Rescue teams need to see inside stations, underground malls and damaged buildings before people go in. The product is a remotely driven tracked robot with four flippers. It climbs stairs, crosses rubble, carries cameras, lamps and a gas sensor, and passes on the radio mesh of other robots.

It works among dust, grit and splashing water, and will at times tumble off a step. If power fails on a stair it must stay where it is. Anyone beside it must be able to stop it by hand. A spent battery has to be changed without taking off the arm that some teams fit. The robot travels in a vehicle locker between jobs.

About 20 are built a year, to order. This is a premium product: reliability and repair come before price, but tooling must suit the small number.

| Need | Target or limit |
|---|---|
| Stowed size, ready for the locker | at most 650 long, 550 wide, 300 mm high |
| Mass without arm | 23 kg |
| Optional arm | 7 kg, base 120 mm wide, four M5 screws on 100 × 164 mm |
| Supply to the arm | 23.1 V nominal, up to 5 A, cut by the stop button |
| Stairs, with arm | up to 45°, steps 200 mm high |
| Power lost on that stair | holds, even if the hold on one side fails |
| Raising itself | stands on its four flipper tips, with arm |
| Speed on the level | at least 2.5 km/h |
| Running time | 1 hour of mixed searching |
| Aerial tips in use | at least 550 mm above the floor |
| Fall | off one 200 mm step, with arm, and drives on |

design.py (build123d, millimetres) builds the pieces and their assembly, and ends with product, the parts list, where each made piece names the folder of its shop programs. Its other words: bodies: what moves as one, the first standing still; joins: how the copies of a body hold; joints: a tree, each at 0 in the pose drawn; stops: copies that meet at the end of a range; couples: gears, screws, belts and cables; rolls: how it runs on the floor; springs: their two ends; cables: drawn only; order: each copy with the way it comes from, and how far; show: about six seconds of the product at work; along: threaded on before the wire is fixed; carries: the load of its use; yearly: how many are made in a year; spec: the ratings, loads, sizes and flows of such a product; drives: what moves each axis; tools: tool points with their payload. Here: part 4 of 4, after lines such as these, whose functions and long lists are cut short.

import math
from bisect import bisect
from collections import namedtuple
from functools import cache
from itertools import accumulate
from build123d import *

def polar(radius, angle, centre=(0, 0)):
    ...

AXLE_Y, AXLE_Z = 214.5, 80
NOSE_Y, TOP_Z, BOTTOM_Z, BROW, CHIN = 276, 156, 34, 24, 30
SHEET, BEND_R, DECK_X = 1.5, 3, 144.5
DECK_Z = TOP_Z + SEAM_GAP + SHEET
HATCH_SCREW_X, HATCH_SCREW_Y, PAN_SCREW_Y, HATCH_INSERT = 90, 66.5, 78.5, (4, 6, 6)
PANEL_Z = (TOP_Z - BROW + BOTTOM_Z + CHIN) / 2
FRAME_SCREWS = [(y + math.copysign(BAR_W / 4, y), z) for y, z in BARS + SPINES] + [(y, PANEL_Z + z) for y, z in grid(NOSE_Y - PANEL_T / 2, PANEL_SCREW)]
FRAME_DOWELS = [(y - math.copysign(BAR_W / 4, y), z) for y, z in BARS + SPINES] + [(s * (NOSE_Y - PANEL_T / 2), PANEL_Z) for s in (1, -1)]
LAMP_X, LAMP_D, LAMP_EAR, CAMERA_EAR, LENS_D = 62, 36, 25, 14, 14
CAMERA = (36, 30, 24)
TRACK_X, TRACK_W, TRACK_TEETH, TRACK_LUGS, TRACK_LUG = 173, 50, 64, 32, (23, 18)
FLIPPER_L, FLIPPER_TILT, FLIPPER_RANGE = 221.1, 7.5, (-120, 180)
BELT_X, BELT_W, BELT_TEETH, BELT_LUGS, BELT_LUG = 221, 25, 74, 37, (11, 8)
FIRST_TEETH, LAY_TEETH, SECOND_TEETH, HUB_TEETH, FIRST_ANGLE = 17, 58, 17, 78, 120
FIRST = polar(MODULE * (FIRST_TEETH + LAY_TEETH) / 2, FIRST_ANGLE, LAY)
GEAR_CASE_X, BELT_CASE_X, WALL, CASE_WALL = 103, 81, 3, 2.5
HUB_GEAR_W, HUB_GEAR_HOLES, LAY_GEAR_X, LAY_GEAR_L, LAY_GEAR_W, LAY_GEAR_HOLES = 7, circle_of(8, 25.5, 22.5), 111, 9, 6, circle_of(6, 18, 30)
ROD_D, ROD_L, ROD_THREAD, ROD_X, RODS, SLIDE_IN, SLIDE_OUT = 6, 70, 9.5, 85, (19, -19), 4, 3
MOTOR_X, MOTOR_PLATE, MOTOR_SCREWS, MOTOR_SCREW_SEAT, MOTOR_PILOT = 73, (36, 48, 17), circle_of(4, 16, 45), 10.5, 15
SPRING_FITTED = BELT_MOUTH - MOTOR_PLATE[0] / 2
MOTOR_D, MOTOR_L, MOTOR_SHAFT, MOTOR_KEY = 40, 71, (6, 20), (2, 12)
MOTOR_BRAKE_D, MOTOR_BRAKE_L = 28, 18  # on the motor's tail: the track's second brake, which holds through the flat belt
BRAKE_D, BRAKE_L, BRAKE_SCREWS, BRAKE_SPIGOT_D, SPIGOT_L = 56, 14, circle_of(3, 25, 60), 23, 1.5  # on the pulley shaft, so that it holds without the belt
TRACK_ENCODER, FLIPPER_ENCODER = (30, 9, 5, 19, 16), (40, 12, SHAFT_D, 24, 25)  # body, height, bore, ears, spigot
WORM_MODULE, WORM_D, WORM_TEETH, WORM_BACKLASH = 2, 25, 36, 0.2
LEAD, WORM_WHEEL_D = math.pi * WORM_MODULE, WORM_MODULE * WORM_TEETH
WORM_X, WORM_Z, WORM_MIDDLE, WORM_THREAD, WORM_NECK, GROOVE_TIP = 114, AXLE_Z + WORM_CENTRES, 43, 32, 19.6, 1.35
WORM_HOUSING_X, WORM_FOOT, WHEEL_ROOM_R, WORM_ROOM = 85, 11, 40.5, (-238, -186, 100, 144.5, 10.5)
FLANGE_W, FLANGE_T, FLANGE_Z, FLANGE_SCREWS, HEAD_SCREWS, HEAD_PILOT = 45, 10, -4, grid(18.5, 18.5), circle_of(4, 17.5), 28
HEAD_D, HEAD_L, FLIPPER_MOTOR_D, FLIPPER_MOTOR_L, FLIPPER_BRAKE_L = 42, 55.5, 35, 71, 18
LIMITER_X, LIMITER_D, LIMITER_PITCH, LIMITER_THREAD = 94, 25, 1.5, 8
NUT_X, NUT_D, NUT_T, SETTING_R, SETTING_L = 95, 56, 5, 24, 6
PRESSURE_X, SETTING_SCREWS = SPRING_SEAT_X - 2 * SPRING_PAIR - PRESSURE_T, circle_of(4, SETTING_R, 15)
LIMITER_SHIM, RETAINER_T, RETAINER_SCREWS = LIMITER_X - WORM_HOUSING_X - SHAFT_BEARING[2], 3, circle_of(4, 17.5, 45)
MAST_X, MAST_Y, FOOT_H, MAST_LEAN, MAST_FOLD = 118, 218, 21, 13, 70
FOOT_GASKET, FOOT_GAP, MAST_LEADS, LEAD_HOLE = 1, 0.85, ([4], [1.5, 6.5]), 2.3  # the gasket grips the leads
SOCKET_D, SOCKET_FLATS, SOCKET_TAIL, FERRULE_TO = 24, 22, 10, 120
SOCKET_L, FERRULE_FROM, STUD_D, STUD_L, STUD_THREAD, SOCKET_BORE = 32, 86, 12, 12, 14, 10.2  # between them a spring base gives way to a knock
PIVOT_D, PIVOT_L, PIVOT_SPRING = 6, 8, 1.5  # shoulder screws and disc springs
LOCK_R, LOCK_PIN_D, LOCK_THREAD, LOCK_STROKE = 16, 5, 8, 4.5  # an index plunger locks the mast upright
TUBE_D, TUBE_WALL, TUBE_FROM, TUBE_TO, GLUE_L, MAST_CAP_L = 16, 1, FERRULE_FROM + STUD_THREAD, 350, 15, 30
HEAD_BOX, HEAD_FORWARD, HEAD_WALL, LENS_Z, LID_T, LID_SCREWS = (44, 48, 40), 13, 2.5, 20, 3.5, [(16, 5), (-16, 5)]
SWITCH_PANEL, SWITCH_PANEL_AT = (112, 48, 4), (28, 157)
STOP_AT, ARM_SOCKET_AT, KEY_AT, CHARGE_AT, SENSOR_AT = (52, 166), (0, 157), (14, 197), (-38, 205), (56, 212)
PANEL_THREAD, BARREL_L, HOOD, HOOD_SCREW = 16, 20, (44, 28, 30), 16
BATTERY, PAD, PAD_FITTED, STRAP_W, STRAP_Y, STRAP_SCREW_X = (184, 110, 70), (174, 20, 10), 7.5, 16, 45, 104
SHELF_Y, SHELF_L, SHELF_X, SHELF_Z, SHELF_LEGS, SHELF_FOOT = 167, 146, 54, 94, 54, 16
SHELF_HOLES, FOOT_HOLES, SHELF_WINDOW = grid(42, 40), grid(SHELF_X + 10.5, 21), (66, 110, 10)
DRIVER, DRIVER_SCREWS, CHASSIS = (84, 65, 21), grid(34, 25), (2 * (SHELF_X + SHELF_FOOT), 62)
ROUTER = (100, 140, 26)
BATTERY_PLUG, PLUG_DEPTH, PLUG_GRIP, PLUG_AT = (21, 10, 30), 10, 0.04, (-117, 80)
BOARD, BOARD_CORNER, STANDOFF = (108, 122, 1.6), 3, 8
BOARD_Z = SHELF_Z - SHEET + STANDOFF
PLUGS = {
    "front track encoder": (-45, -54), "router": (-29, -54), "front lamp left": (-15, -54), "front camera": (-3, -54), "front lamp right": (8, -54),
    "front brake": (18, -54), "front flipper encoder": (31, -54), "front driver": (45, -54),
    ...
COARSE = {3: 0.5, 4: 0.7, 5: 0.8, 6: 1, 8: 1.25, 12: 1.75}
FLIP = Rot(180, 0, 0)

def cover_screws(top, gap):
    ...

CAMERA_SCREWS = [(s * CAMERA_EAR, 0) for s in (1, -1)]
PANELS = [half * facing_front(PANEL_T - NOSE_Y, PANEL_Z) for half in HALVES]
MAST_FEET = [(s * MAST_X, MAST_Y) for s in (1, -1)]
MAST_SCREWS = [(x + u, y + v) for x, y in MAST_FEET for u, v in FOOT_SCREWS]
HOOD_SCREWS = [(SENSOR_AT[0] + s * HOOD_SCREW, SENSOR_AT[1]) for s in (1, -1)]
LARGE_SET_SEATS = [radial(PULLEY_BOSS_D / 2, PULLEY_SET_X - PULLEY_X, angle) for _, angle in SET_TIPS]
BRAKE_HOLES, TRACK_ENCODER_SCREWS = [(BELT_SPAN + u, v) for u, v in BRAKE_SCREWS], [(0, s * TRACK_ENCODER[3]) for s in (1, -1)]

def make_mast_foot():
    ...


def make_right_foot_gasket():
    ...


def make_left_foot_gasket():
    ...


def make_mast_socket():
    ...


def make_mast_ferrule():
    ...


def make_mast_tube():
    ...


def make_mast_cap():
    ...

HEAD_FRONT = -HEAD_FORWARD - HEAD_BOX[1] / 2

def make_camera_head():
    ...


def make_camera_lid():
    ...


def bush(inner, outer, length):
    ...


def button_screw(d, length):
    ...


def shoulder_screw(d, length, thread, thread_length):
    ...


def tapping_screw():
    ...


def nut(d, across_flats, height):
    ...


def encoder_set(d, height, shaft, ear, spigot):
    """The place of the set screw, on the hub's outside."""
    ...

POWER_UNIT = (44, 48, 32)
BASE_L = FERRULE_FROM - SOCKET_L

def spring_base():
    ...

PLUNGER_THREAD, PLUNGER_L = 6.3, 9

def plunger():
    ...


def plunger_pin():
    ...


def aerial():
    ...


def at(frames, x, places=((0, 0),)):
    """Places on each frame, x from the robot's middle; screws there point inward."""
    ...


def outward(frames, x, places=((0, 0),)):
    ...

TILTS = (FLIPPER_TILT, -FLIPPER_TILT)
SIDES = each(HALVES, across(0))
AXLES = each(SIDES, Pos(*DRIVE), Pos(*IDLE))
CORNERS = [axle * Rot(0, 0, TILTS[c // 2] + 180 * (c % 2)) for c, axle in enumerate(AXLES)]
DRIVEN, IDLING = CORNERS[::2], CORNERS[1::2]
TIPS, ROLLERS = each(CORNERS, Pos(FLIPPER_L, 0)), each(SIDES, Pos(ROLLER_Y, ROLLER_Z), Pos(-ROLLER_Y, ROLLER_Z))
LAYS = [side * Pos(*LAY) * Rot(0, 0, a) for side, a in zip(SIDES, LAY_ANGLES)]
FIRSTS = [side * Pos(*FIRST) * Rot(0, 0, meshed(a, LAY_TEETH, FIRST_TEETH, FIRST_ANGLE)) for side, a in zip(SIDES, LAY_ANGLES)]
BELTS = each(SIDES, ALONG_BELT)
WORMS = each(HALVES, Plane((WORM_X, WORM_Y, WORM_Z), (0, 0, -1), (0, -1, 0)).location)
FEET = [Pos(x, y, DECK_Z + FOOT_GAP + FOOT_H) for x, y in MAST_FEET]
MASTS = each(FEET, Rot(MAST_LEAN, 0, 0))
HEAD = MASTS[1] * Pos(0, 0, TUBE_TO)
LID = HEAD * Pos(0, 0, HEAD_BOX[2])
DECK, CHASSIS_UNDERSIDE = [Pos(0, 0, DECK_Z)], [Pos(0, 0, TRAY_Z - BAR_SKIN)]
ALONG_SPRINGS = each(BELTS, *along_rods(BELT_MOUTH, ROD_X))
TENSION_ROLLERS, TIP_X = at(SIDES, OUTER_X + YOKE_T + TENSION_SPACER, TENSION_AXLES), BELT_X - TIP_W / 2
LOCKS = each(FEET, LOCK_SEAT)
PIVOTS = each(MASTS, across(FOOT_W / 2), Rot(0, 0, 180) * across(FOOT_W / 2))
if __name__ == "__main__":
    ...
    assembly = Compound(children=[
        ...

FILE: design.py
        *[p * tapping_screw() for p in outward(DECK, -SHEET, HOOD_SCREWS)],  # Hood screw
        Pos(*MAST_FEET[0], DECK_Z + (FOOT_GAP - FOOT_GASKET) / 2) * make_right_foot_gasket(),  # Right foot gasket-1
        Pos(*MAST_FEET[1], DECK_Z + (FOOT_GAP - FOOT_GASKET) / 2) * make_left_foot_gasket(),  # Left foot gasket-1
        *[p * make_mast_foot() for p in FEET],  # Mast foot
        *[p * button_screw(3, 8) for p in outward(DECK, -SHEET, MAST_SCREWS)],  # Foot screw
        *[p * make_mast_socket() for p in MASTS],  # Mast socket
        *[p * bush(6.2, 12.5, PIVOT_SPRING) for p in PIVOTS],  # Mast spring
        *[p * shoulder_screw(PIVOT_D, PIVOT_L, 5, 6) for p in at(PIVOTS, PIVOT_SPRING)],  # Mast screw
        *[p * plunger() for p in LOCKS],  # Mast lock
        *[p * plunger_pin() for p in LOCKS],  # Lock pin
        *[p * spring_base() for p in at(MASTS, SOCKET_L)],  # Spring base
        *[p * make_mast_ferrule() for p in at(MASTS, FERRULE_FROM)],  # Mast ferrule
        *[p * make_mast_tube() for p in at(MASTS, TUBE_FROM)],  # Mast tube
        MASTS[0] * Pos(0, 0, TUBE_TO - GLUE_L) * make_mast_cap(),  # Mast cap-1
        HEAD * make_camera_head(),  # Camera head-1
        LID * make_camera_lid(),  # Camera lid-1
        *[p * tapping_screw() for p in at([LID], LID_T, LID_SCREWS)],  # Lid screw
        *[p * aerial() for p in (MASTS[0] * Pos(0, 0, TUBE_TO - GLUE_L + MAST_CAP_L), LID * Pos(0, 0, LID_T))],  # Aerial
        LID * FLIP * bush(6.4, 12, 1.6),  # Aerial washer-1
        LID * FLIP * Pos(0, 0, 1.6) * nut(6, 10, 3.2),  # Aerial nut-1
    ])


# The product

def made(material, finish, *names):
    return {name: {"folder": name.lower().replace(" ", "_"), "material": material, "finish": finish} for name in names}


def bought(what, *names, **more):
    return {name: {"bought": what, **more} for name in names}


def thread(male, d, start, end, place=(0, 0), pitch=None):
    return {"male": male, "d": d, "pitch": pitch or COARSE[d], "from": [*place, start], "to": [*place, end]}


def holes(d, depth, places):
    return [thread(False, d, 0, depth, p) for p in places]


def cross_thread(place, d, depth):
    return [{"male": False, "d": d, "pitch": COARSE[d], "from": point(place), "to": point(place * Pos(0, 0, -depth))}]


def named(piece, part=0, count=1):
    """The copies of a piece in one half, corner or other part that has count of them."""
    return [f"{piece}-{part * count + k + 1}" for k in range(count)]


def one(part, *pieces):
    return [f"{piece}-{part + 1}" for piece in pieces]


def rings(bearing, number):
    return one(number, f"{bearing} outer", f"{bearing} inner")


def point(place):
    return [round(v, 3) for v in place.position]


def way(place, local=(0, 0, 1)):
    return [round(v, 5) for v in (place * Pos(*local)).position - place.position]


AL, AL_SHEET, BLACK, BRIGHT, RED = "aluminium 6061-T6", "aluminium 5052-H32", "#1c1d1f anodised", "aluminium", "#c92a22 paint"
DARK = "blackened steel"  # black zinc-nickel plate on whatever is outside the hull
# Metal screws and nuts are set with medium thread lock, and those that pass the hull's wall with thread sealant
# The ends of the end panels, the lamps, windows, bearing housings, seal sleeves and panel fittings are bedded in a sealant that stays soft
BARREL = [thread(True, PANEL_THREAD, 0, -BARREL_L, pitch=1)]
TRACK_MOTOR = "DC motor 24 V 150 W 6940 rpm 177 mN m, 40 x 71, keyed shaft, with power-off brake 24 V 4 W 0.2 N m, 28 x 18"
TRACK_BRAKE = "power-off brake 24 V 7 W 0.6 N m, 56 x 14, spigot 23, bore 6 with a flat"
FLIPPER_MOTOR = "DC gear motor 24 V 90 W 6940 rpm 101 mN m, 35 x 71, with planetary gearbox 42 mm 33:1 and power-off brake 24 V 2.5 W 0.1 N m"
PLUNGER = "index plunger M8, pin 5, spring return"

PIECES = {
    **made(AL, BLACK, "Side plate", "Bearing housing", "Bogie", "Tension yoke", "Wheel sleeve", "Flipper post", "Mast foot", "Mast socket", "Mast ferrule", "Mast tube", "Mast cap"),
    **made(AL, "#7d1f1b paint", "End panel"),
    **made(AL, BRIGHT, "Cross member", "Floor bar", "Chassis plate", "Hub cap", "Tip cap", "Gear case", "Belt case", "Motor plate", "Large pulley", "Worm housing", "Bearing retainer", "Motor flange"),
    **made("aluminium 7075-T6", BLACK, "Flipper plate", "Flipper cheek", "Tip stop"),
    **made("aluminium 7075-T6", BRIGHT, "Flipper hub"),
    "Limiter nut": {"folder": "limiter_nut", "material": "aluminium 7075-T6", "finish": BRIGHT,
                    "threads": [thread(False, LIMITER_D, 0, NUT_T, pitch=LIMITER_PITCH), *holes(4, NUT_T, SETTING_SCREWS)]},
    "Limiter hub": {"folder": "limiter_hub", "material": "alloy steel 42CrMo4", "finish": "steel", "threads": [thread(True, LIMITER_D, 0, LIMITER_THREAD, pitch=LIMITER_PITCH)]},
    **made("aluminium 7075-T6", "#55575a anodised", "Drive hub", "Idler hub"),
    **made(AL_SHEET, RED, "Deck"),
    **made(AL, "#1c1d1f paint", "Belly pan", "Battery hatch"),
    **made(AL_SHEET, BLACK, "Switch panel"),
    **made(AL_SHEET, BRIGHT, "Battery strap", "Equipment tray"),
    **made("rubber EPDM", "black rubber", "Right foot gasket", "Left foot gasket"),
    **made("foam", "#2b2b2b plastic", "Deck gasket", "Pan gasket", "Battery pad"),  # closed-cell EPDM sponge
    **made("PC", "clear", "Camera window"),
    **made("acetal (POM)", "black plastic", "Sprocket", "Root pulley", "Tip wheel", "Road wheel"),
    **made("HDPE", "black plastic", "Belt guide", "Track shoe"),
    **made("stainless steel 303", "stainless steel", "Seal sleeve", "Tip axle", "Motor pulley"),
    **made("wear steel 450 HB", "steel", "Pressure plate"),
    **made("alloy steel 42CrMo4", "steel", "Cross shaft", "Limiter cone", "Hub gear", "Lay gear", "Lay shaft", "Pulley shaft"),
    **made("spring steel", "steel", "Tension spring"),
    **made("PA12", "black plastic", "Camera head"),
    **made("PA12", "#d9dae6 plastic", "Camera lid", "Sensor hood"),
    **made("FR4", "green plastic", "Control board"),
    **bought("ISO7380 M3x6", "Lamp screw", "Board screw", finish=DARK),
    **bought("ISO7380 M3x8", "Camera screw", "Driver screw", "Tray screw", "Foot screw", finish=DARK),
    **bought("ISO7380 M3x8", "Deck screw", finish=RED),
    **bought("ISO7380 M4x6", "Router screw", "Port plug"),
    **bought("ISO7380 M4x8", "Strap screw"),
    **bought("ISO7380 M4x10", "Post screw", finish=DARK),
    **bought("ISO7380 M4x12", "Frame screw", "Case screw", "Disc screw", "Shoe screw", finish=DARK),
    **bought("ISO7380 M4x16", "Plate screw", finish=DARK),
    **bought("ISO7380 M5x10", "Payload screw", finish=RED),
    **bought("ISO7380 M6x12", "End screw", finish="stainless steel"),
    **bought("ISO4762 M3x5", "Track encoder screw"),
    **bought("ISO4762 M3x10", "Flipper encoder screw"),
    **bought("ISO4762 M3x16", "Flange screw", "Motor screw"),
    **bought("ISO4762 M3x20", "Brake screw"),
    **bought("ISO4762 M4x10", "Housing screw", "Gearhead screw", "Power screw", finish=DARK),
    **bought("ISO4762 M4x30", "Belt case screw"),
    **bought("ISO4762 M4x35", "Wheel screw", finish=DARK),
    **bought("ISO4762 M5x12", "Bogie screw", finish=DARK),
    **bought("ISO4762 M5x20", "Yoke screw", finish=DARK),
    **bought("ISO4762 M8x30", "Tension axle", finish=DARK),
    **bought("ISO10642 M3x10", "Pan screw", "Retainer screw", finish=DARK),
    **bought("ISO10642 M4x10", "Hatch screw", finish=DARK),
    **bought("ISO10642 M4x16", "Tip screw", finish="stainless steel"),
    **bought("ISO4017 M6x50", "Jack screw", finish=DARK),
    **bought("ISO4032 M6", "Jack nut", finish=DARK),
    **bought("ISO4035 M6", "Aerial nut"),
    **bought("ISO7089 M6", "Aerial washer"),
    **bought("ISO4026 M3x3", "Encoder set screw"),
    **bought("ISO4026 M3x5", "Pulley screw"),
    **bought("ISO4026 M4x6", "Limiter screw"),
    **bought("ISO7089 M5", "Yoke washer", finish=DARK),
    **bought("ISO2338 4x8", "Cone pin"),
    **bought("ISO2338 4x12", "Frame dowel", "Case dowel", "Belt case dowel", finish=DARK),
    **bought("TAPPING 2.9x9.5", "Hood screw", "Lid screw"),
    **bought("CLINCH M3", "Tray nut"),
    **bought("STANDOFF M3x8", "Standoff"),
    **bought("BEARING 6805", "Hub bearing outer", "Hub bearing inner"),
    **bought("BEARING 6902", "Shaft bearing outer", "Shaft bearing inner", "Case bearing outer", "Case bearing inner"),
    **bought("BEARING 608", "Tip bearing outer", "Tip bearing inner", "Roller bearing outer", "Roller bearing inner"),
    **bought("BEARING 688", "Gear bearing outer", "Gear bearing inner"),
    **bought("BEARING 6800", "Rear quill bearing outer", "Rear quill bearing inner"),
    **bought("BEARING 6801", "Front quill bearing outer", "Front quill bearing inner"),
    **bought("sealed deep-groove ball bearing 6905 25 x 42 x 9", "Main bearing outer", material="steel", finish="steel", grams=29),
    **bought("sealed deep-groove ball bearing 6905 25 x 42 x 9", "Main bearing inner", material="steel", finish="steel", grams=13),
    **bought("angular-contact ball bearing 7200 B 10 x 30 x 9", "Tail bearing outer", material="steel", finish="steel", grams=21),
    **bought("angular-contact ball bearing 7200 B 10 x 30 x 9", "Tail bearing inner", material="steel", finish="steel", grams=10),
    **bought("angular-contact ball bearing 7904 20 x 37 x 9", "Worm bearing outer", material="steel", finish="steel", grams=25),
    **bought("angular-contact ball bearing 7904 20 x 37 x 9", "Worm bearing inner", material="steel", finish="steel", grams=12),
    **bought("sealed track roller bearing LR608 8 x 24 x 7", "Tension roller outer", material="steel", finish="steel", grams=12),
    **bought("sealed track roller bearing LR608 8 x 24 x 7", "Tension roller inner", material="steel", finish="steel", grams=4),
    **bought("worm shaft, module 2, one start, pitch diameter 25, hardened and ground, ends to order", "Worm", material="case-hardened steel", finish="steel"),
    **bought("throated worm wheel CuSn12, module 2, 36 teeth, centres 48.5, bored to two cones to order", "Worm wheel", material="phosphor bronze", finish="bronze"),
    **bought("endless timing belt 50 T20 x 1280, polyurethane with steel cords, slit guide rib 8 x 11 and 32 cleats", "Track", material="rubber PU", finish="black rubber", grams=1050),
    **bought("endless timing belt 25 T10 x 740, polyurethane with steel cords and 37 cleats", "Flipper belt", material="rubber PU", finish="black rubber", grams=230),
    **bought("lip seal NBR 8 x 14 x 4", "Gear seal", material="rubber NBR", finish="black rubber", grams=1),
    **bought("lip seal NBR 30 x 42 x 5", "Hub seal", material="rubber NBR", finish="black rubber", grams=6),
    **bought("lip seal NBR 18 x 28 x 6", "Shaft seal", material="rubber NBR", finish="black rubber", grams=4),
    **bought("circlip DIN 471 25 x 1.2", "Circlip", material="spring steel", finish=DARK, flexible=True),
    **bought("circlip DIN 471 15 x 1", "Shaft circlip", material="spring steel", finish=DARK, flexible=True),
    **bought("shim washers DIN 988 15 x 21, picked from 1.5 to 2.5", "Limiter shim", material="steel", finish="steel"),
    **bought("thread insert M4 x 6, M6 outside", "Hatch insert", material="stainless steel", finish="stainless steel",
             threads=[thread(False, HATCH_INSERT[0], 0, HATCH_INSERT[2]), thread(True, HATCH_INSERT[1], 0, HATCH_INSERT[2])]),
    **bought("shim washer DIN 988 8 x 14 x 1", "Roller shim", material="stainless steel", finish="stainless steel"),
    **bought("washer ISO 7093 4.3 x 12 x 1", "Tip shim", "Wheel washer", material="stainless steel", finish="stainless steel"),
    **bought("shim washers DIN 988 6 x 12, picked from 0.2 to 1.8", "End shim", material="steel", finish="steel"),
    **bought("shim washers DIN 988 26 x 37, picked from 0.2 to 0.8", "Worm shim", material="steel", finish="steel"),
    **bought("spacer washer 5.3 x 10 x 1.25", "Payload spacer", material="aluminium", finish="aluminium"),
    **bought("spacer 8.2 x 12 x 15", "Tension spacer", material="aluminium", finish=BLACK),
    **bought("parallel key DIN 6885 A 5 x 5 x 25", "End key", "Limiter key", material="steel", finish="steel"),
    **bought("parallel key DIN 6885 A 4 x 4 x 10", "Hub key", material="steel", finish="steel"),
    **bought("parallel key DIN 6885 A 3 x 3 x 8", "Lay key", material="steel", finish="steel"),
    **bought("parallel key DIN 6885 A 2 x 2 x 14", "Pulley key", material="steel", finish="steel"),
    **bought("shoulder screw ISO 7379 8 x 40 M6", "Roller axle", material="stainless steel", finish="stainless steel", threads=[thread(True, 6, -40, -51)]),
    **bought("shoulder screw ISO 7379 6 x 70 M5", "Guide rod", material="steel", finish="steel", threads=[thread(True, 5, -ROD_L, -ROD_L - ROD_THREAD)]),
    **bought("shoulder screw 6 x 8 M5", "Mast screw", material="steel", finish=DARK, threads=[thread(True, 5, -PIVOT_L, -PIVOT_L - 6)]),
    **bought("two disc springs DIN 2093 A 12.5 x 6.2 x 0.7 in series, free height 2", "Mast spring", material="spring steel", finish=DARK),
    **bought(PLUNGER, "Mast lock", material="steel", finish=DARK, threads=[thread(True, LOCK_THREAD, 0, -PLUNGER_THREAD)]),
    **bought(PLUNGER, "Lock pin", material="stainless steel", finish="black plastic", grams=5),
    **bought("aerial spring base 24 x 54 in a rubber boot, hollow M12 studs, gives way from 1.5 N m, 5.5 N m at 90 degrees", "Spring base", material="steel", finish="black rubber", grams=120,
             threads=[thread(True, STUD_D, 0, -STUD_L), thread(True, STUD_D, BASE_L, BASE_L + STUD_L)]),
    **bought("disc spring DIN 2093 C 50 x 25.4 x 1.25, free height 2.85", "Disc spring", material="spring steel", finish=DARK),
    **bought("panel nut M16 x 1", "Panel nut", material="brass", finish="nickel", threads=[thread(False, PANEL_THREAD, 0, 3, pitch=1)]),
    **bought("endless flat belt, corded rubber, 8 x 1 x 270", "Flat belt", material="rubber", finish="black rubber"),
    **bought(TRACK_MOTOR, "Track motor", material="steel", finish="#2a2a2c paint", grams=440, threads=holes(3, -6.5, MOTOR_SCREWS)),
    **bought(TRACK_MOTOR, "Track rotor", material="steel", finish="steel", grams=120),
    **bought(TRACK_BRAKE, "Track brake", material="steel", finish="zinc steel", grams=145, threads=[thread(False, 3, -BRAKE_L, 4 - BRAKE_L, p) for p in TRACK_ENCODER_SCREWS]),
    **bought(TRACK_BRAKE, "Brake disc", material="steel", finish="steel", grams=15),
    **bought(FLIPPER_MOTOR, "Flipper motor", material="steel", finish="#2a2a2c paint", grams=650, threads=holes(4, -8, HEAD_SCREWS)),
    **bought(FLIPPER_MOTOR, "Gearhead shaft", material="steel", finish="steel", grams=50),
    **bought(FLIPPER_MOTOR, "Flipper brake", material="steel", finish="zinc steel", grams=50),
    **bought("incremental kit encoder 5 V 100 counts, hollow shaft 5, end play 0.4 each way", "Track encoder", material="PBT-GF30", finish="black plastic", grams=12),
    **bought("incremental kit encoder 5 V 100 counts, hollow shaft 5, end play 0.4 each way", "Track encoder hub", material="aluminium", finish="aluminium", grams=3, threads=cross_thread(encoder_set(*TRACK_ENCODER), 3, 3)),
    **bought("absolute kit encoder 5 V 12 bit, hollow shaft 15, end play 0.4 each way", "Flipper encoder", material="PBT-GF30", finish="black plastic", grams=25),
    **bought("absolute kit encoder 5 V 12 bit, hollow shaft 15, end play 0.4 each way", "Flipper encoder hub", material="aluminium", finish="aluminium", grams=8, threads=cross_thread(encoder_set(*FLIPPER_ENCODER), 3, 3)),
    **bought("LiFePO4 battery 23.1 V 9.2 Ah 7S4P with protection board and thermistor", "Battery", material="PVC", finish="#27508f plastic", grams=2200),
    **bought("keyed battery plug XT90, 45 A, 90 A peak", "Battery plug", material="PA6", finish="#d9b410 plastic", grams=8),
    **bought("blade fuse block 32 V with an XT90 inlet, 40 A main, 5 A logic and 10 A charge fuse, 7.5 A arm fuse on an input of its own, with return bus", "Fuse block", material="PA6-GF30", finish="#55585c plastic", grams=70),
    **bought("DC contactor 24 V coil 2 W, 80 A", "Contactor", material="PA6-GF30", finish="black plastic", grams=90),
    **bought("dual DC motor driver 24 V, 2 x 25 A, 50 A peak, with brake terminals fed through its command plug", "Motor driver", material="aluminium", finish="aluminium", grams=95, threads=holes(3, 6, DRIVER_SCREWS)),
    **bought("mesh radio router with video server, 18 to 36 V 8 W", "Router", material="aluminium", finish="#b9bcc0 paint", grams=320, threads=holes(4, 6, SHELF_HOLES)),
    **bought("sealed LED lamp 24 V 3.6 W", "Lamp", material="aluminium", finish="#d8d0c4 plastic", grams=40, threads=holes(3, -5, [(LAMP_EAR, 0), (-LAMP_EAR, 0)])),
    **bought("colour camera 12 V 1 W", "Camera", material="aluminium", finish="black paint", grams=35, threads=holes(3, -7, CAMERA_SCREWS)),
    **bought("emergency stop switch 16 mm, latching, 30 V 3 A", "Stop button", material="PA6", finish="#a8202e plastic", grams=20, threads=BARREL),
    **bought("key switch 16 mm, 30 V 5 A", "Key switch", material="brass", finish="chrome", grams=25, threads=BARREL),
    **bought("key switch 16 mm, 30 V 5 A", "Switch key", material="brass", finish="black plastic", grams=5),
    **bought("capped socket M16, 24 V 7.5 A and data, for the arm", "Arm socket", material="PA6", finish="black plastic", grams=15, threads=BARREL),
    **bought("capped charge socket M16, 30 V 10 A", "Charge socket", material="PA6", finish="black plastic", grams=15, threads=BARREL),
    **bought("gas and temperature sensor M16, 5 V 0.3 W", "Gas sensor", material="stainless steel", finish="stainless steel", grams=20, threads=BARREL),
    **bought("whip aerial 2.4 and 5 GHz, M6 stud", "Aerial", material="stainless steel", finish="#6f7275 paint", grams=12, threads=[thread(True, 6, 0, -10)]),
}

SIDE_NAMES, PAIR_NAMES = ("right", "left"), ("front", "rear")
WHEEL_NAMES, PAIR_OF = ("right track", "right idler", "left track", "left idler"), (1, 0, 0, 1)
BODIES, JOINS, JOINTS, COUPLES = {"hull": one(0, "Side plate")}, [], [], []


def hinge(name, on_body, place, copies, axis=(1, 0, 0), **more):
    BODIES[name] = copies
    JOINTS.append({"name": name, "type": "hinge", "on": on_body, "moves": name, "at": point(place), "axis": list(axis), **more})


def slide(name, place, copies, axis, *ends):
    BODIES[name] = copies
    JOINTS.append({"name": name, "type": "slide", "on": "hull", "moves": name, "at": point(place), "axis": axis, "range": list(ends)})


def joined(copies, into, how="press"):
    JOINS.extend([copy, into, how] for copy in copies)


for h, (side, pair) in enumerate(zip(SIDE_NAMES, PAIR_NAMES)):
    tilt = -TILTS[h]
    # The worm wheel is only clamped between its cones, and slips on them in a fall
    hinge(f"{pair} flippers", "hull", IDLING[h], one(h, "Cross shaft", "Worm wheel", "Limiter hub", "Limiter key", "Limiter cone", "Pressure plate", "Limiter nut", "Flipper encoder hub") + one(2 + h, "Encoder set screw")
          + [n for piece, count in (("Cone pin", 3), ("Disc spring", 4), ("Limiter screw", 4), ("Limiter shim", 2), ("Shaft circlip", 2)) for n in named(piece, h, count)],
          (2 * h - 1, 0, 0), range=[a - tilt for a in FLIPPER_RANGE])
    hinge(f"{pair} worm", "hull", WORMS[h] * Pos(0, 0, WORM_MIDDLE), one(h, "Worm", "Worm bearing inner", "Tail bearing inner", "Gearhead shaft"), way(WORMS[h]))
    hinge(f"{side} lay shaft", "hull", LAYS[h] * Pos(0, 0, LAY_GEAR_X), one(h, "Lay shaft", "Lay gear", "Lay key") + named("Gear bearing inner", h, 4)[::2])
    hinge(f"{side} pulley shaft", "hull", FIRSTS[h] * Pos(0, 0, GEAR_CASE_X), one(h, "Pulley shaft", "Large pulley", "Pulley key", "Brake disc", "Track encoder hub", "Encoder set screw")
          + named("Pulley screw", h, 2) + named("Gear bearing inner", h, 4)[1::2])
    slide(f"{side} motor slide", BELTS[h] * Pos(0, 0, ROD_X), one(h, "Motor plate", "Track motor", "Rear quill bearing outer", "Front quill bearing outer") + named("Motor screw", h, 4), way(BELTS[h], (-1, 0, 0)), -SLIDE_IN, SLIDE_OUT)
    hinge(f"{side} rotor", f"{side} motor slide", BELTS[h] * Pos(0, 0, MOTOR_X), one(h, "Track rotor", "Motor pulley", "Rear quill bearing inner", "Front quill bearing inner"))
    slide(f"{side} mast lock", LOCKS[h], one(h, "Lock pin"), way(LOCKS[h]), 0, LOCK_STROKE)
    # Above its socket a mast also bends any way on its spring base, and comes back
    hinge(f"{side} mast", "hull", FEET[h], one(h, "Mast socket", "Spring base", "Mast ferrule", "Mast tube", "Aerial") + named("Mast screw", h, 2), range=[0, MAST_FOLD],
          holds_by=one(h, "Lock pin", "Mast socket"), after={f"{side} mast lock": LOCK_STROKE})
    COUPLES += [
        {"follows": f"{pair} worm", "drive": f"{pair} flippers", "ratio": WORM_TEETH, "between": one(h, "Worm", "Worm wheel")},
        {"follows": f"{side} lay shaft", "drive": f"{side} track", "ratio": -HUB_TEETH / SECOND_TEETH, "between": one(h, "Lay shaft", "Hub gear")},
        {"follows": f"{side} pulley shaft", "drive": f"{side} lay shaft", "ratio": -LAY_TEETH / FIRST_TEETH, "between": one(h, "Pulley shaft", "Lay gear")},
        {"follows": f"{side} rotor", "drive": f"{side} pulley shaft", "between": one(h, "Motor pulley", "Large pulley"), "belt": f"Flat belt-{h + 1}"},
        {"follows": f"{side} idler", "drive": f"{side} track", "between": named("Sprocket", h, 2)[::-1], "belt": f"Track-{h + 1}"},
    ]
    joined(named("Frame dowel", h, len(FRAME_DOWELS)) + named("Case dowel", h, 4), f"Side plate-{h + 1}")
    joined(one(h, "Gear seal") + one(2 * h, "Case bearing outer") + named("Belt case dowel", h, 2), f"Gear case-{h + 1}")
    joined(named("Cone pin", h, 3), f"Limiter hub-{h + 1}")
    joined(one(h, "Tail bearing outer") + one(2 * h + 1, "Case bearing outer"), f"Worm housing-{h + 1}")
    joined(one(h, "Worm bearing inner"), f"Worm-{h + 1}")
    joined(one(h, "Lay gear") + named("Gear bearing inner", h, 4)[::2], f"Lay shaft-{h + 1}")
    joined(named("Gear bearing inner", h, 4)[1::2], f"Pulley shaft-{h + 1}")
    joined(one(h, "Rear quill bearing inner", "Front quill bearing inner"), f"Motor pulley-{h + 1}")
    joined(one(h, "Rear quill bearing outer", "Front quill bearing outer"), f"Motor plate-{h + 1}", "glue")
    joined(named("Tray nut", h, 4) + named("Standoff", 0, 4 * (1 - h)), f"Equipment tray-{h + 1}")
    joined(one(h, "Mast ferrule") + [("Mast cap-1", "Camera head-1")[h]], f"Mast tube-{h + 1}", "glue")

BODIES["right mast"] += ["Mast cap-1"]
BODIES["left mast"] += one(0, "Camera head", "Camera lid", "Aerial washer", "Aerial nut") + ["Camera-3"] + named("Camera screw", 2, 2) + named("Lid screw", 0, 2)
joined(named("Battery pad", 0, 2), "Battery hatch-1", "glue")
joined(["Battery plug-1"], "Fuse block-1")

for c, wheel in enumerate(WHEEL_NAMES):
    h, pair, hub = c // 2, f"{PAIR_NAMES[PAIR_OF[c]]} flippers", f"{('Drive hub', 'Idler hub')[c % 2]}-{c // 2 + 1}"
    tip, roller, tensioner = (f"{SIDE_NAMES[h]} {PAIR_NAMES[PAIR_OF[c]]} {part}" for part in ("tip", "road wheel", "tension roller"))
    hinge(wheel, "hull", AXLES[c] * Pos(0, 0, TRACK_X), [hub] + one(c, "Circlip", "Shaft bearing outer", "Shaft seal", "Sprocket", "Root pulley", "Hub bearing inner", "Main bearing inner")
          + named("Wheel sleeve", c, 6) + named("Wheel washer", c, 6) + named("Wheel screw", c, 6) + ([] if c % 2 else one(h, "Hub gear", "Hub key")))
    hinge(tip, pair, TIPS[c] * Pos(0, 0, BELT_X), one(c, "Tip wheel") + named("Tip bearing outer", c, 2))
    hinge(roller, "hull", ROLLERS[c] * Pos(0, 0, TRACK_X), one(c, "Road wheel") + named("Roller bearing outer", c, 2))
    hinge(tensioner, "hull", TENSION_ROLLERS[c], one(c, "Tension roller outer"))
    # Tracks and flipper belts run round their wheels, and the road wheels roll on the track's inside
    BODIES[pair] += one(c, "Shaft bearing inner", "Case bearing inner", "End key", "Seal sleeve", "Flipper hub", "End shim", "Hub cap", "End screw", "Flipper plate", "Flipper cheek", "Tip axle", "Belt guide", "Flipper belt")
    BODIES[pair] += [n for piece, count in (("Disc screw", 6), ("Flipper post", 2), ("Tip stop", 2), ("Plate screw", 2), ("Post screw", 2), ("Tip bearing inner", 2), ("Tip shim", 2), ("Tip cap", 2), ("Tip screw", 2)) for n in named(piece, c, count)]
    COUPLES += [{"follows": tip, "drive": wheel, "between": one(c, "Tip wheel", "Root pulley"), "belt": f"Flipper belt-{c + 1}"},
                *[{"follows": name, "drive": f"{SIDE_NAMES[h]} track", "between": one(c, piece) + one(2 * h, "Sprocket"), "belt": f"Track-{h + 1}"}
                  for name, piece in ((roller, "Road wheel"), (tensioner, "Tension roller outer"))]]
    joined(one(c, "Hub bearing outer", "Main bearing outer", "Hub seal"), f"Bearing housing-{c + 1}")
    joined(one(c, "Hub bearing inner", "Main bearing inner", "Shaft bearing outer", "Shaft seal"), hub)
    joined(named("Tip bearing outer", c, 2), f"Tip wheel-{c + 1}")
    joined(named("Roller bearing outer", c, 2), f"Road wheel-{c + 1}")


# Order of assembly

ABOVE, BELOW = [0, 0, 1], [0, 0, -1]


def put(copies, coming_from, travel=40, **more):
    return {"put": copies, "from": coming_from, "travel": travel, **more}


def built(name, first, *steps):
    return {"group": name, "steps": [{"put": first}, *steps]}


def sides(place):
    return way(place), way(place, (0, 0, -1))


def hub_steps(c):
    out, inward = sides(AXLES[c])
    return [put(one(c, "Bearing housing"), out), put(named("Housing screw", c, 4), out), put(rings("Hub bearing", c), inward), put(rings("Main bearing", c), out),
            put(one(c, "Hub seal"), out), put(one(c // 2, ("Drive hub", "Idler hub")[c % 2]), out, 85), put(rings("Shaft bearing", c), out)]


def moves(*legs):
    """A path of (direction, length) legs."""
    return [[round(length * v, 3) for v in direction] for direction, length in legs]


def track_drive_steps(h):
    (out, inward), side, back = sides(SIDES[h]), SIDE_NAMES[h], way(BELTS[h], (-1, 0, 0))
    into_mesh = lambda name, angle: {"put": [f"@{side} {name}"], "path": moves((inward, 4.5), (way(SIDES[h], (*polar(1, angle), 0)), 3), (inward, 50))}
    return [
        put(one(h, "Hub key"), way(DRIVEN[h], (1, 0, 0)), 20), put(one(h, "Hub gear"), inward), put(one(2 * h, "Circlip"), inward),
        built(f"{side} lay shaft", one(h, "Lay shaft"), put(one(h, "Lay key"), way(LAYS[h], (1, 0, 0))), put(one(h, "Lay gear"), inward),
              put(rings("Gear bearing", 4 * h), out), put(rings("Gear bearing", 4 * h + 2), inward)), into_mesh("lay shaft", 180),
        built(f"{side} pulley shaft", one(h, "Pulley shaft"), put(rings("Gear bearing", 4 * h + 1), out), put(rings("Gear bearing", 4 * h + 3), inward, 70)), into_mesh("pulley shaft", FIRST_ANGLE),
        built(f"{side} gear case", one(h, "Gear case"), put(rings("Case bearing", 2 * h), out), put(named("Belt case dowel", h, 2), inward)),
        put([f"@{side} gear case"], inward, 90), put(named("Case screw", 2 * h, 4), out), put(one(h, "Gear seal"), inward, 60),
        put(one(h, "Pulley key"), way(FIRSTS[h], (1, 0, 0)), 20), put(one(h, "Large pulley"), inward, 50),
        *[put([screw], way(FIRSTS[h] * seat)) for screw, seat in zip(named("Pulley screw", h, 2), LARGE_SET_SEATS)], put(one(h, "Flat belt"), inward, 50),
        put(one(h, "Belt case"), inward, 60), put(named("Belt case screw", h, 3), inward), put(one(h, "Track brake", "Brake disc"), inward), put(named("Brake screw", h, 3), inward),
        put(one(h, "Track encoder", "Track encoder hub"), inward), put(named("Track encoder screw", h, 2), inward), put(one(h, "Encoder set screw"), back, 20),
        built(f"{side} quill", one(h, "Motor pulley"), put(rings("Front quill bearing", h), inward), put(rings("Rear quill bearing", h), inward)),
        built(f"{side} track motor", one(h, "Track motor", "Track rotor"), put(one(h, "Motor plate"), out), put(named("Motor screw", h, 4), out), put([f"@{side} quill"], out)),
        # The belt's loop hangs free of both cases, and is held open in plain view for the pulley's nose
        put([f"@{side} track motor"], inward, 50), put(named("Tension spring", h, 2), inward, 100), put(named("Guide rod", h, 2), back, 90),
    ]


def flipper_drive_steps(h):
    (out, inward), pair, (ahead, behind), springs = sides(SIDES[h]), PAIR_NAMES[h], sides(WORMS[h]), named("Disc spring", h, 4)
    return [
        put(one(2 * h + 1, "Circlip"), inward),
        built(f"{pair} limiter", one(h, "Limiter hub"), put(named("Cone pin", h, 3), inward),
              *[put([copy], inward) for copy in one(h, "Worm wheel", "Limiter cone") + springs[1::-1] + springs[2:] + one(h, "Pressure plate", "Limiter nut")], put(named("Limiter screw", h, 4), inward)),
        built(f"{pair} shaft", one(h, "Cross shaft"), put(one(h, "Limiter key"), way(IDLING[h], (1, 0, 0))), put([f"@{pair} limiter"], out, 160),
              put(one(2 * h + 1, "Limiter shim"), out, 130), put(one(2 * h + 1, "Shaft circlip"), out, 130), put(one(2 * h, "Limiter shim"), inward, 350)),
        put([f"@{pair} shaft"], inward, 280),
        built(f"{pair} worm housing", one(h, "Worm housing"), put(rings("Case bearing", 2 * h + 1), inward), put(one(h, "Bearing retainer"), inward), put(named("Retainer screw", h, 4), inward),
              put(rings("Tail bearing", h), behind, 100), put(one(h, "Port plug"), inward)),
        put([f"@{pair} worm housing"], inward, 390), put(named("Case screw", 2 * h + 1, 4), out), put(one(2 * h, "Shaft circlip"), inward, 340),
        built(f"{pair} worm", one(h, "Worm"), put(rings("Worm bearing", h), behind)),
        put([f"@{pair} worm"], behind, 80, lead=LEAD, at=point(WORMS[h])), put(one(h, "Worm shim"), behind),
        built(f"{pair} gear motor", one(h, "Flipper motor", "Gearhead shaft", "Flipper brake"), put(one(h, "Motor flange"), ahead), put(named("Gearhead screw", h, 4), ahead)),
        put([f"@{pair} gear motor"], behind, 40), put(named("Flange screw", h, 4), behind),
        put(one(h, "Flipper encoder", "Flipper encoder hub"), inward, 340), put(named("Flipper encoder screw", h, 2), inward), put(one(2 + h, "Encoder set screw"), way(SIDES[h], (-1, 0, 0)), 20),
    ]


def half_steps(h):
    inward = sides(SIDES[h])[1]
    return built(f"{SIDE_NAMES[h]} half", one(h, "Side plate"), put(named("Frame dowel", h, len(FRAME_DOWELS)) + named("Case dowel", h, 4), inward),
                 *hub_steps(2 * h), *hub_steps(2 * h + 1), *flipper_drive_steps(h), *track_drive_steps(h),
                 put([("Contactor-1", "Fuse block-1")[h]], inward), put(named("Power screw", h, 2), inward))


def panel_steps(e):
    out, inward = sides(PANELS[e])
    return built(f"{PAIR_NAMES[e]} panel", one(e, "End panel"), put(named("Lamp", e, 2) + one(e, "Camera"), inward), put(one(e, "Camera window"), out), put(named("Lamp screw", e, 4) + named("Camera screw", e, 2), out))


def cover_steps(screw, top):
    return [put([f"{screw}-{k + 1}"], way(place)) for k, place in enumerate(cover_screws(top, 0))]


def track_steps(h):
    """The track goes on slack with both sprockets in it; the bogie drops onto its rib, and the yoke comes last."""
    (out, inward), side, ends = sides(SIDES[h]), SIDE_NAMES[h], (2 * h, 2 * h + 1)
    return [
        built(f"{side} track", named("Sprocket", h, 2), {"put": one(h, "Track"), "in_place": "wound"}), put([f"@{side} track"], out, 110),
        *[built(f"road wheel {c + 1}", one(c, "Road wheel"), put(rings("Roller bearing", 2 * c), inward), put(rings("Roller bearing", 2 * c + 1), out)) for c in ends],
        built(f"{side} bogie", one(h, "Bogie"), *[step for c in ends for step in (put([f"@road wheel {c + 1}"], BELOW, 60), put(named("Roller shim", c, 2), BELOW, 60), put(one(c, "Roller axle"), out, 70))],
              put(one(h, "Track shoe"), BELOW), put(named("Shoe screw", h, 2), BELOW), put(one(h, "Jack nut"), ABOVE), put(one(h, "Jack screw"), ABOVE, 60)),
        {"put": [f"@{side} bogie"], "path": moves((ABOVE, 7), (out, 70))}, put(named("Bogie screw", h, 2), out, 80),
        built(f"{side} yoke", one(h, "Tension yoke"), put(named("Tension spacer", h, 2), out), *[put(rings("Tension roller", c), out) for c in ends], put(named("Tension axle", h, 2), out)),
        put([f"@{side} yoke"], out, 70), put(named("Yoke washer", h, 2), out, 70), put(named("Yoke screw", h, 2), out, 70),
    ]


def shaft_end_steps(c):
    out = way(AXLES[c])
    return [put(one(c, "Seal sleeve"), out, 50), put(one(c, "Shaft seal"), out, 50), put(one(c, "End key"), way(CORNERS[c], (1, 0, 0)))]


def flipper_steps(c):
    out, inward = sides(CORNERS[c])
    return [
        put(one(c, "Root pulley"), out, 70), put(named("Wheel sleeve", c, 6), out, 80), put(named("Wheel washer", c, 6), out, 80), put(named("Wheel screw", c, 6), out, 80), put(one(c, "Flipper belt"), out, 50),
        built(f"tip {c + 1}", one(c, "Tip wheel"), put(rings("Tip bearing", 2 * c), inward), put(rings("Tip bearing", 2 * c + 1), out), put(one(c, "Tip axle"), out)),
        built(f"flipper {c + 1}", one(c, "Flipper plate"), put(one(c, "Flipper hub"), out), put(named("Disc screw", c, 6), inward), put(named("Flipper post", c, 2) + one(2 * c + 1, "Tip shim"), inward),
              put([f"@tip {c + 1}"], inward), put(one(2 * c, "Tip cap"), out), put(one(2 * c, "Tip stop"), out), put(named("Plate screw", c, 2) + one(2 * c, "Tip screw"), out), put(one(c, "Belt guide") + one(2 * c, "Tip shim"), inward)),
        put([f"@flipper {c + 1}"], out, 50), put(one(c, "End shim"), out), put(one(c, "Hub cap"), out), put(one(c, "End screw"), out),
        put(one(c, "Flipper cheek"), way(CORNERS[c], (1, 0, 0)), 230), put(one(2 * c + 1, "Tip cap"), inward), put(one(2 * c + 1, "Tip stop"), inward), put(named("Post screw", c, 2) + one(2 * c + 1, "Tip screw"), inward),
    ]

def mast_steps(h):
    up, down = sides(MASTS[h])
    top = [put(["Mast cap-1"], up), put(["Aerial-1"], up)] if h == 0 else [
        put(["Camera head-1"], up), {"put": ["Camera-3"], "path": [[3 * v for v in way(HEAD, (0, 1, 0))], [50 * v for v in up]]}, put(named("Camera screw", 2, 2), way(HEAD, (0, -1, 0))),
        built("lid", ["Camera lid-1"], put(["Aerial-2"], up), put(["Aerial washer-1"], down), put(["Aerial nut-1"], down)), put(["@lid"], up), put(named("Lid screw", 0, 2), up)]
    return built(f"{SIDE_NAMES[h]} mast", one(h, "Mast foot"), put(one(h, "Mast socket"), up), *[put(one(k, piece), way(PIVOTS[k])) for k in (2 * h, 2 * h + 1) for piece in ("Mast spring", "Mast screw")],
                 put(one(h, "Mast lock", "Lock pin"), way(LOCKS[h])), put(one(h, "Spring base"), up), put(one(h, "Mast ferrule"), up), put(one(h, "Mast tube"), up), *top)


RIGHT, LEFT = sides(SIDES[0])
ORDER = [
    half_steps(0), {"put": ["@right half"]},
    put(named("Cross member", 0, 2) + named("Floor bar", 0, 2) + named("Chassis plate", 0, 2), LEFT, 320), put(named("Hatch insert", 0, 4), BELOW),
    *[step for e in (0, 1) for step in (panel_steps(e), put([f"@{PAIR_NAMES[e]} panel"], LEFT, 320))],
    put(named("Frame screw", 0, len(FRAME_SCREWS)), RIGHT),
    half_steps(1), put(["@left half"], LEFT, 500), put(named("Frame screw", 1, len(FRAME_SCREWS)), LEFT),
    put(named("Motor driver", 0, 2), ABOVE, 140), put(named("Driver screw", 0, 8), BELOW),
    built("board tray", ["Equipment tray-1"], put(named("Tray nut", 0, 4), ABOVE), put(named("Standoff", 0, 4), BELOW), put(["Control board-1"], ABOVE), put(named("Board screw", 0, 4), ABOVE)),
    built("router tray", ["Equipment tray-2"], put(named("Tray nut", 1, 4), ABOVE), put(["Router-1"], ABOVE), put(named("Router screw", 0, 4), BELOW)),
    *[{"put": [f"@{tray} tray"], "path": moves((ABOVE, 24), (aside, 14), (ABOVE, 110))} for tray, aside in (("board", LEFT), ("router", RIGHT))], put(named("Tray screw", 0, 8), BELOW),
    put(["Pan gasket-1"], BELOW), put(named("Belly pan", 0, 2), BELOW, 60), *cover_steps("Pan screw", False),
    *[step for c in range(4) for step in shaft_end_steps(c)], *track_steps(0), *track_steps(1),
    *[step for c in range(4) for step in flipper_steps(c)],
    mast_steps(0), mast_steps(1),
    built("deck", ["Deck-1"], put(["Switch panel-1"], ABOVE), put(one(0, "Stop button", "Arm socket", "Charge socket", "Gas sensor"), ABOVE), put(one(0, "Key switch", "Switch key"), ABOVE),
          put(named("Panel nut", 0, 5), BELOW), put(["Sensor hood-1"], ABOVE), put(named("Hood screw", 0, 2), BELOW),
          put(one(0, "Right foot gasket", "Left foot gasket"), ABOVE), put(["@right mast"], ABOVE), put(["@left mast"], ABOVE), put(named("Foot screw", 0, 8), BELOW)),
    put(["Deck gasket-1"], ABOVE), put(named("Payload spacer", 0, 4), ABOVE), put(["@deck"], ABOVE, 60), *cover_steps("Deck screw", True), put(named("Payload screw", 0, 4), ABOVE),
    built("battery", ["Battery hatch-1"], put(named("Battery pad", 0, 2), ABOVE), put(["Battery-1"], ABOVE), put(named("Battery strap", 0, 2), ABOVE, 80), put(named("Strap screw", 0, 4), ABOVE, 80)),
    {"put": ["Battery plug-1"], "path": moves(([0, -1, 0], PLUG_DEPTH + 2), (BELOW, 70))}, put(["@battery"], BELOW, 100), put(named("Hatch screw", 0, 4), BELOW),
]


# Cables

def lead(d, colour, *corners, start_on="hull", before=()):
    """A cable along straight runs, with bends of 3.3 diameters' radius."""
    points = [Vector(p) for p in corners]
    ways = [(b - a).normalized() for a, b in zip(points, points[1:])]
    through = [*before, [start_on, points[0], ways[0]]]
    for corner, coming, going in zip(points[1:], ways, ways[1:]):
        reach = 3.3 * d * math.tan(math.radians(coming.get_angle(going)) / 2)
        through += [["hull", corner - coming * reach, coming], ["hull", corner + going * reach, going]]
    return {"d": d, "finish": f"{colour} rubber", "through": [[body, [round(v, 2) for v in p], [round(v, 3) for v in w]] for body, p, w in (*through, ["hull", points[-1], ways[-1]])]}


def to_plug(name, z):
    """The last two corners of a cable that comes in at height z and drops into a socket of the control board."""
    x, y = PLUGS[name]
    return [(x, SHELF_Y + y, z), (x, SHELF_Y + y, BOARD_Z + BOARD[2])]


def half_turned(points):
    return [(-x, -y, z) for x, y, z in points]


LANE_X, LANE_Y, SIGNAL_D, MOTOR_LEAD_D, POWER_D = BATTERY[0] / 2 + 2.3, BATTERY[1] / 2 + 7, 2.5, 2.5, 3.5


def lane(side, z, front_x, rear_x):
    """From the front bay to the rear one, round the battery's end."""
    return [(front_x, -LANE_Y, z), (side * LANE_X, -LANE_Y, z), (side * LANE_X, LANE_Y, z), (rear_x, LANE_Y, z)]


def signal_pair(name, start, rear_z, front_z, side, colour="grey"):
    """The leads of a unit that both ends have; start runs from the rear one to where it rises."""
    (x, y, z), front = start[-1], f"front {name}"
    rise, front_rise = ([(x, y, to)] * (to - z > 7 * SIGNAL_D or start[0] == start[-1]) for to in (rear_z, front_z))
    return [lead(SIGNAL_D, colour, *start, *rise, *to_plug(f"rear {name}", rear_z)),
            lead(SIGNAL_D, colour, *half_turned(start + front_rise), *lane(side, front_z, -x, PLUGS[front][0]), *to_plug(front, front_z))]


def loop(z, out_x, back_x, turn_y):
    """The turn of a service loop."""
    return [(out_x, turn_y, z), (back_x, turn_y, z)]


def down_mast(h, top, offset, colour, under_y, *corners):
    """A lead from the top of a mast, down its tube, through its foot and on under the deck."""
    mast, down, (x, y) = f"{SIDE_NAMES[h]} mast", way(MASTS[h], (0, 0, -1)), MAST_FEET[h]
    inside = [[mast, point(MASTS[h] * Pos(0, offset, z)), down] for z in (TUBE_TO - GLUE_L - 5, TUBE_FROM, 0, -SOCKET_TAIL)]
    return lead(SIGNAL_D, colour, (x, under_y, DECK_Z + 4.5), (x, under_y, UNDER_DECK_Z), *corners, before=[[mast, p, w] for p, w in top] + inside)


UNDER_DECK_Z, LAMP_Y, LAMP_TOP, CAMERA_TOP = TOP_Z - 2.5, NOSE_Y - 16, PANEL_Z + 20, PANEL_Z + CAMERA[1] / 2
TERMINAL_Y, DRIVER_FACE, ROUTER_TOP = POWER_UNIT[0] / 2, SHELF_Y - DRIVER[1] / 2, SHELF_Z + ROUTER[2]
BRAKE_BACK, MOTOR_UNDERSIDE, BARREL_END = BELT_CASE_X - BRAKE_L, WORM_Z - FLIPPER_MOTOR_D / 2, DECK_Z - BARREL_L
ENCODER_BACK, BRAKE_LEAD, FLIPPER_BRAKE_SIDE = BRAKE_BACK - TRACK_ENCODER[1], polar(23, 30, FIRST), WORM_X - FLIPPER_MOTOR_D / 2
PLUG_BACK = PLUG_DEPTH - TERMINAL_Y - BATTERY_PLUG[2]
AERIAL_STUDS = [MASTS[0] * Pos(0, 0, TUBE_TO - GLUE_L + MAST_CAP_L - 10), LID * Pos(0, 0, LID_T - 10)]
CAMERA_BACK = HEAD * Pos(0, HEAD_FRONT + HEAD_WALL + CAMERA[2], LENS_Z)

# The hull's leads are tied to trays and cross members, and those in the masts have 20 of slack for the fold
# Every lead of the deck has a loose loop of 150 or more and ends in a plug: the deck is lifted that far and unplugged by hand
# Rails
#   Battery, 23.1 V, 9.2 Ah, 60 A peak: 4 mm2 leads with a plug to the fuse block. Their loose loop lets the hatch down by 150, and the plug is pulled through the opening.
#   Drive rail, 23.1 V, 40 A fuse: fuse block, contactor, both drivers; their returns go to the block's bus. 4 mm2.
#   Arm rail, 23.1 V, 5 A: from the contactor's output through its own 7.5 A blade fuse, in a twin lead of 1 mm2 to the arm socket. The stop button cuts it with the drives.
#   Logic rail, 23.1 V, 2.5 A, 5 A blade fuse: fuse block, control board, key switch. It feeds the router (0.35 A) and, through a resetting fuse, the lamps (0.65 A).
#   Stop rail, 23.1 V, 1.3 A: logic rail, stop button, then the contactor's coil and all six brakes. Pressed, it drops drives and arm and sets the brakes.
#   12 V, 1 A, from the board: three cameras. 5 V, 1 A, from the board: controller, video buffer, encoders, gas sensor.
#   Charge socket, 25.2 V, 10 A fuse: twin lead to the fuse block.
# Loads
#   Right track motor (6 A, 12 A limit) and rear flipper motor (3.8 A, 8 A limit): rear driver, two 1.5 mm2 leads each. Left track and front flipper motor: front driver.
#   Each driver's command, brake, encoder, lamp and camera, and the gas sensor, key switch, stop button and the arm's data: one cable to its own socket on the board.
#   The brake on a track motor's tail: from the stop rail through its driver's command cable, so that a motor driven by the track can't keep it open.
#   Sockets of one series and pin count have one pin-out, so that a swapped lead does no harm.
#   Router: supply, serial line and video in one cable from the board; a coaxial lead to each aerial.
CABLES = [
    *[lead(POWER_D, colour, (-BATTERY[0] / 2, y, 104), (x, y, 104), (x, -95, 104), (x, -95, PLUG_AT[1]), (x, PLUG_BACK, PLUG_AT[1]))
      for colour, x, y in (("red", PLUG_AT[0] + 5.5, -16), ("black", PLUG_AT[0] - 5.5, -10))],
    lead(POWER_D, "red", (-112, TERMINAL_Y, 62), (-112, 61, 62), (112, 61, 62), (112, TERMINAL_Y, 62)),
    lead(SIGNAL_D, "red", (130, TERMINAL_Y, 96), (130, 60, 96), (-131, 60, 96), (-131, TERMINAL_Y, 96)),
    *[lead(POWER_D, colour, (x, s * TERMINAL_Y, z), (x, y, z), (-s * inlet, y, z), (-s * inlet, s * DRIVER_FACE, 56))
      for s, colour, x, y, z, inlet in ((1, "red", 122, 66, 59, 22), (-1, "red", 122, -66, 59, 22), (1, "black", -122, 66, 65, 28), (-1, "black", -122, -61, 65, 28))],
    *[lead(MOTOR_LEAD_D, colour, *[(s * u, s * v, w) for u, v, w in ((back, y, z), (x, y, z), (x, DRIVER_FACE, end))], start_on=f"{side} motor slide")
      for s, side in zip((1, -1), SIDE_NAMES) for colour, back, x, y, z, end in (
          ("red", MOTOR_X - MOTOR_L, -8, 110, 60, 60), ("black", MOTOR_X - MOTOR_L, -14, 104, 54.5, 54.5), ("yellow", MOTOR_X - MOTOR_L - MOTOR_BRAKE_L, -27, 102, 72, 61))],
    *[lead(MOTOR_LEAD_D, colour, *[(s * u, s * v, w) for u, v, w in ((-WORM_X, y, MOTOR_UNDERSIDE), (-WORM_X, y, high), (-WORM_X, drop, high), (-WORM_X, drop, low), (-36, drop, low), (-36, DRIVER_FACE, low))])
      for s in (1, -1) for colour, y, high, drop, low in (("red", 54, 102.5, 124, 56), ("black", 47, 99.5, 119, 48))],
    lead(3, "red", (-112, TERMINAL_Y, 84), (-112, 72, 84), (-70, 72, 84), (-70, 72, 113), (-70, SHELF_Y + PLUGS["supply"][1], 113), *to_plug("supply", 113)),
    lead(SIGNAL_D, "yellow", (122, TERMINAL_Y, 88), (122, 66, 88), (64, 66, 88), (64, 66, 112), (64, 105, 112), *to_plug("contactor", 112)),
    *[lead(3, "black", (*place, BARREL_END + raised), (*place, z), (x, place[1] - 20, z), *loop(z, x, x - 21, -40), (x - 21, y, z), (x - 21, y, 90), (terminal, y, 90), (terminal, TERMINAL_Y, 90))
      for place, raised, z, x, y, terminal in ((CHARGE_AT, 0, 125, -62, 70, -122), ((ARM_SOCKET_AT[0] - 3, ARM_SOCKET_AT[1]), SWITCH_PANEL[2], 121, -56, 65, -112))],
    *[lead(d, colour, (*place, BARREL_END + raised), (*place, z), *loop(z, *turn, 75), *to_plug(name, z)) for name, place, raised, d, colour, z, turn in (
        ("stop button", STOP_AT, SWITCH_PANEL[2], SIGNAL_D, "yellow", 126, (52, 24)), ("arm socket", (ARM_SOCKET_AT[0] + 3, ARM_SOCKET_AT[1]), SWITCH_PANEL[2], SIGNAL_D, "grey", 117, (3, -30)),
        ("key switch", KEY_AT, 0, 3, "red", 113, (14, -18)), ("sensor", SENSOR_AT, 0, SIGNAL_D, "grey", 116, (24, 45)))],
    *signal_pair("camera", [(0, LAMP_Y, CAMERA_TOP)], 123, 126, 1, colour="black"),
    lead(SIGNAL_D, "grey", (ENCODER_BACK, FIRST[0], 123), *to_plug("rear track encoder", 123)),
    lead(SIGNAL_D, "yellow", (BRAKE_BACK, *BRAKE_LEAD), *to_plug("rear brake", BRAKE_LEAD[1] - 4)),
    *[lead(SIGNAL_D, colour, (-back, -y, z), (-x, -y, z), *lane(-1, high, -x, PLUGS[name][0]), *to_plug(name, high))
      for name, colour, back, (y, z), x, high in (("front track encoder", "grey", ENCODER_BACK, (FIRST[0], 123), 48, 133), ("front brake", "yellow", BRAKE_BACK, BRAKE_LEAD, 42, 136))],
    *[lead(SIGNAL_D, "yellow", (s * FLIPPER_BRAKE_SIDE, -s * 32, 129), (s * 86, -s * 32, 129), (s * 86, 68, 129), (s * 52, 90, 129), *to_plug(f"{pair} flipper brake", 129)) for s, pair in zip((1, -1), PAIR_NAMES)],
    *signal_pair("flipper encoder", [(FLIPPER_ENCODER[1] + RETAINER_T - WORM_HOUSING_X, AXLE_Y, 95), (-60, AXLE_Y, 95)], 118, 139, 1),
    *signal_pair("driver", [(-30, SHELF_Y + DRIVER[1] / 2, 52), (-30, 230, 52), (-62, 230, 52)], 123, 142, 1),
    *[lead(SIGNAL_D, "white", (s * LAMP_X, LAMP_Y, LAMP_TOP), (s * LAMP_X, LAMP_Y, 128), *to_plug(f"rear lamp {side}", 128)) for s, side in zip((1, -1), SIDE_NAMES)],
    *[lead(SIGNAL_D, "white", (s * LAMP_X, -LAMP_Y, LAMP_TOP), (s * LAMP_X, -LAMP_Y, 128), (s * 56, -225, z), *lane(s, z, s * 56, PLUGS[f"front lamp {side}"][0]), *to_plug(f"front lamp {side}", z))
      for s, side, z in zip((1, -1), SIDE_NAMES, (133, 139))],
    lead(4, "blue", (-30, -110, ROUTER_TOP), (-30, -110, 142.5), *lane(-1, 142.5, -30, PLUGS["router"][0]), *to_plug("router", 142.5)),
    *[down_mast(h, [(point(AERIAL_STUDS[h]), way(MASTS[h], (0, 0, -1)))], -1.4 * h, "black", MAST_Y + MAST_LEADS[h][0], (s * 76, MAST_Y + MAST_LEADS[h][0], UNDER_DECK_Z), (s * 66, 185, 146),
                *loop(146, s * 66, s * 43, -45), *loop(146, s * 43, s * 20, 45), (s * 20, -130, 146), (s * 20, -130, ROUTER_TOP)) for h, s in enumerate((1, -1))],
    down_mast(1, [(point(CAMERA_BACK), way(HEAD, (0, 1, 0))), (point(HEAD * Pos(0, 1.4, 6)), way(HEAD, (0, 0, -1)))], 1.4, "black", MAST_Y + MAST_LEADS[1][1],
              (-70, MAST_Y + MAST_LEADS[1][1], UNDER_DECK_Z), (-20, 225, 146), *loop(146, -20, 14, 105), (14, 135, 133), *to_plug("mast camera", 133)),
]

STOWED = 142
product = {
    "name": "Tracked rescue robot",
    "yearly": 20,
    "pieces": PIECES,
    "bodies": BODIES,
    "joins": JOINS,
    "joints": JOINTS,
    "couples": COUPLES,
    "stops": [stop for h, side in enumerate(SIDE_NAMES) for stop in (
        *[{"joint": f"{side} mast", "at": a, "between": one(h, "Mast socket", "Mast foot")} for a in (0, MAST_FOLD)],
        *[{"joint": f"{side} mast lock", "at": a, "between": one(h, "Lock pin", "Mast lock")} for a in (0, LOCK_STROKE)],
        {"joint": f"{side} motor slide", "at": -SLIDE_IN, "between": one(h, "Motor plate", "Belt case")},
        {"joint": f"{side} motor slide", "at": SLIDE_OUT, "between": one(h, "Motor plate") + one(2 * h, "Guide rod")})],
    "springs": [{"copy": f"Tension spring-{k + 1}", "from": ["hull", point(place)], "to": [f"{SIDE_NAMES[k // 2]} motor slide", point(place * Pos(0, 0, SPRING_FITTED))]} for k, place in enumerate(ALONG_SPRINGS)],
    # Tracks: 177 mN m x 52.7 (at the flat belt's cords) x 0.92, or 256 N together, and 3.2 km/h at 23.1 V. A stair of 45 degrees takes 6.1 N m a track, and 7.7 with the payload.
    # The peak is the driver's 12 A. The flat belt slips above it, at 19 N m either way, when a blow drives the track; the controller holds the motor's voltage near what the encoder's speed needs.
    # At each track one brake holds 9.4 N m through the gears alone, and the motor's 10.5 N m through the flat belt. Either keeps that track's share of the laden robot on the stair.
    # Flippers: 101 mN m x 33 x 0.81 x 36 x 0.45. Rising onto the tips takes 33 N m, and 42 with the payload. The brake holds the worm.
    # The limiter's cones run in the worm's grease. The springs' 2.6 kN hold 54 N m at a friction of 0.08, and their range covers 0.065 and more; 0.2 of settling leaves 50 N m.
    # It is set to slip at the peak, with a 2 mm key through the housing's port: a quarter turn of the flippers brings the next of its four screws there, and each takes 0.5 N m.
    "drives": [drive for h in (0, 1) for drive in (
        {"joint": f"{SIDE_NAMES[h]} track", "by": one(h, "Track motor", "Track rotor"), "rated": 8.5, "peak": 17, "speed": 760, "brake": True},
        {"joint": f"{PAIR_NAMES[h]} flippers", "by": one(h, "Flipper motor", "Gearhead shaft"), "rated": 43.7, "peak": 54, "speed": 33, "brake": True})],
    "rolls": {"along": [0, -1, 0], "wheels": [["right track", "Sprocket-1"], ["left track", "Sprocket-3"]]},
    "tools": [{"on": "Deck-1", "at": [0, 0, DECK_Z], "payload_kg": 7}],
    "carries": [{"on": ["Deck-1"], "newtons": 70}],
    "cables": CABLES,
    "order": ORDER,
    "show": [
        {"light": True, "seconds": 0.3},
        {"move": {"roll": 250, "front flippers": 45}, "seconds": 1.5},
        {"move": {"roll": 450, "front flippers": -2, "rear flippers": 35}, "seconds": 1.5},
        {"move": {"roll": 550, "front flippers": STOWED + FLIPPER_TILT, "rear flippers": STOWED - FLIPPER_TILT}, "seconds": 4.6},
        {"move": {"roll": 100}, "seconds": 1.2},
    ],
    "spec": {"size": [950, 495, None], "grams": 23000, "volts": 23.1, "run_hours": 1,
             "loads": [{"joint": "front flippers", "newton_metres": 54}, {"joint": "right track", "newton_metres": 20}]},
}
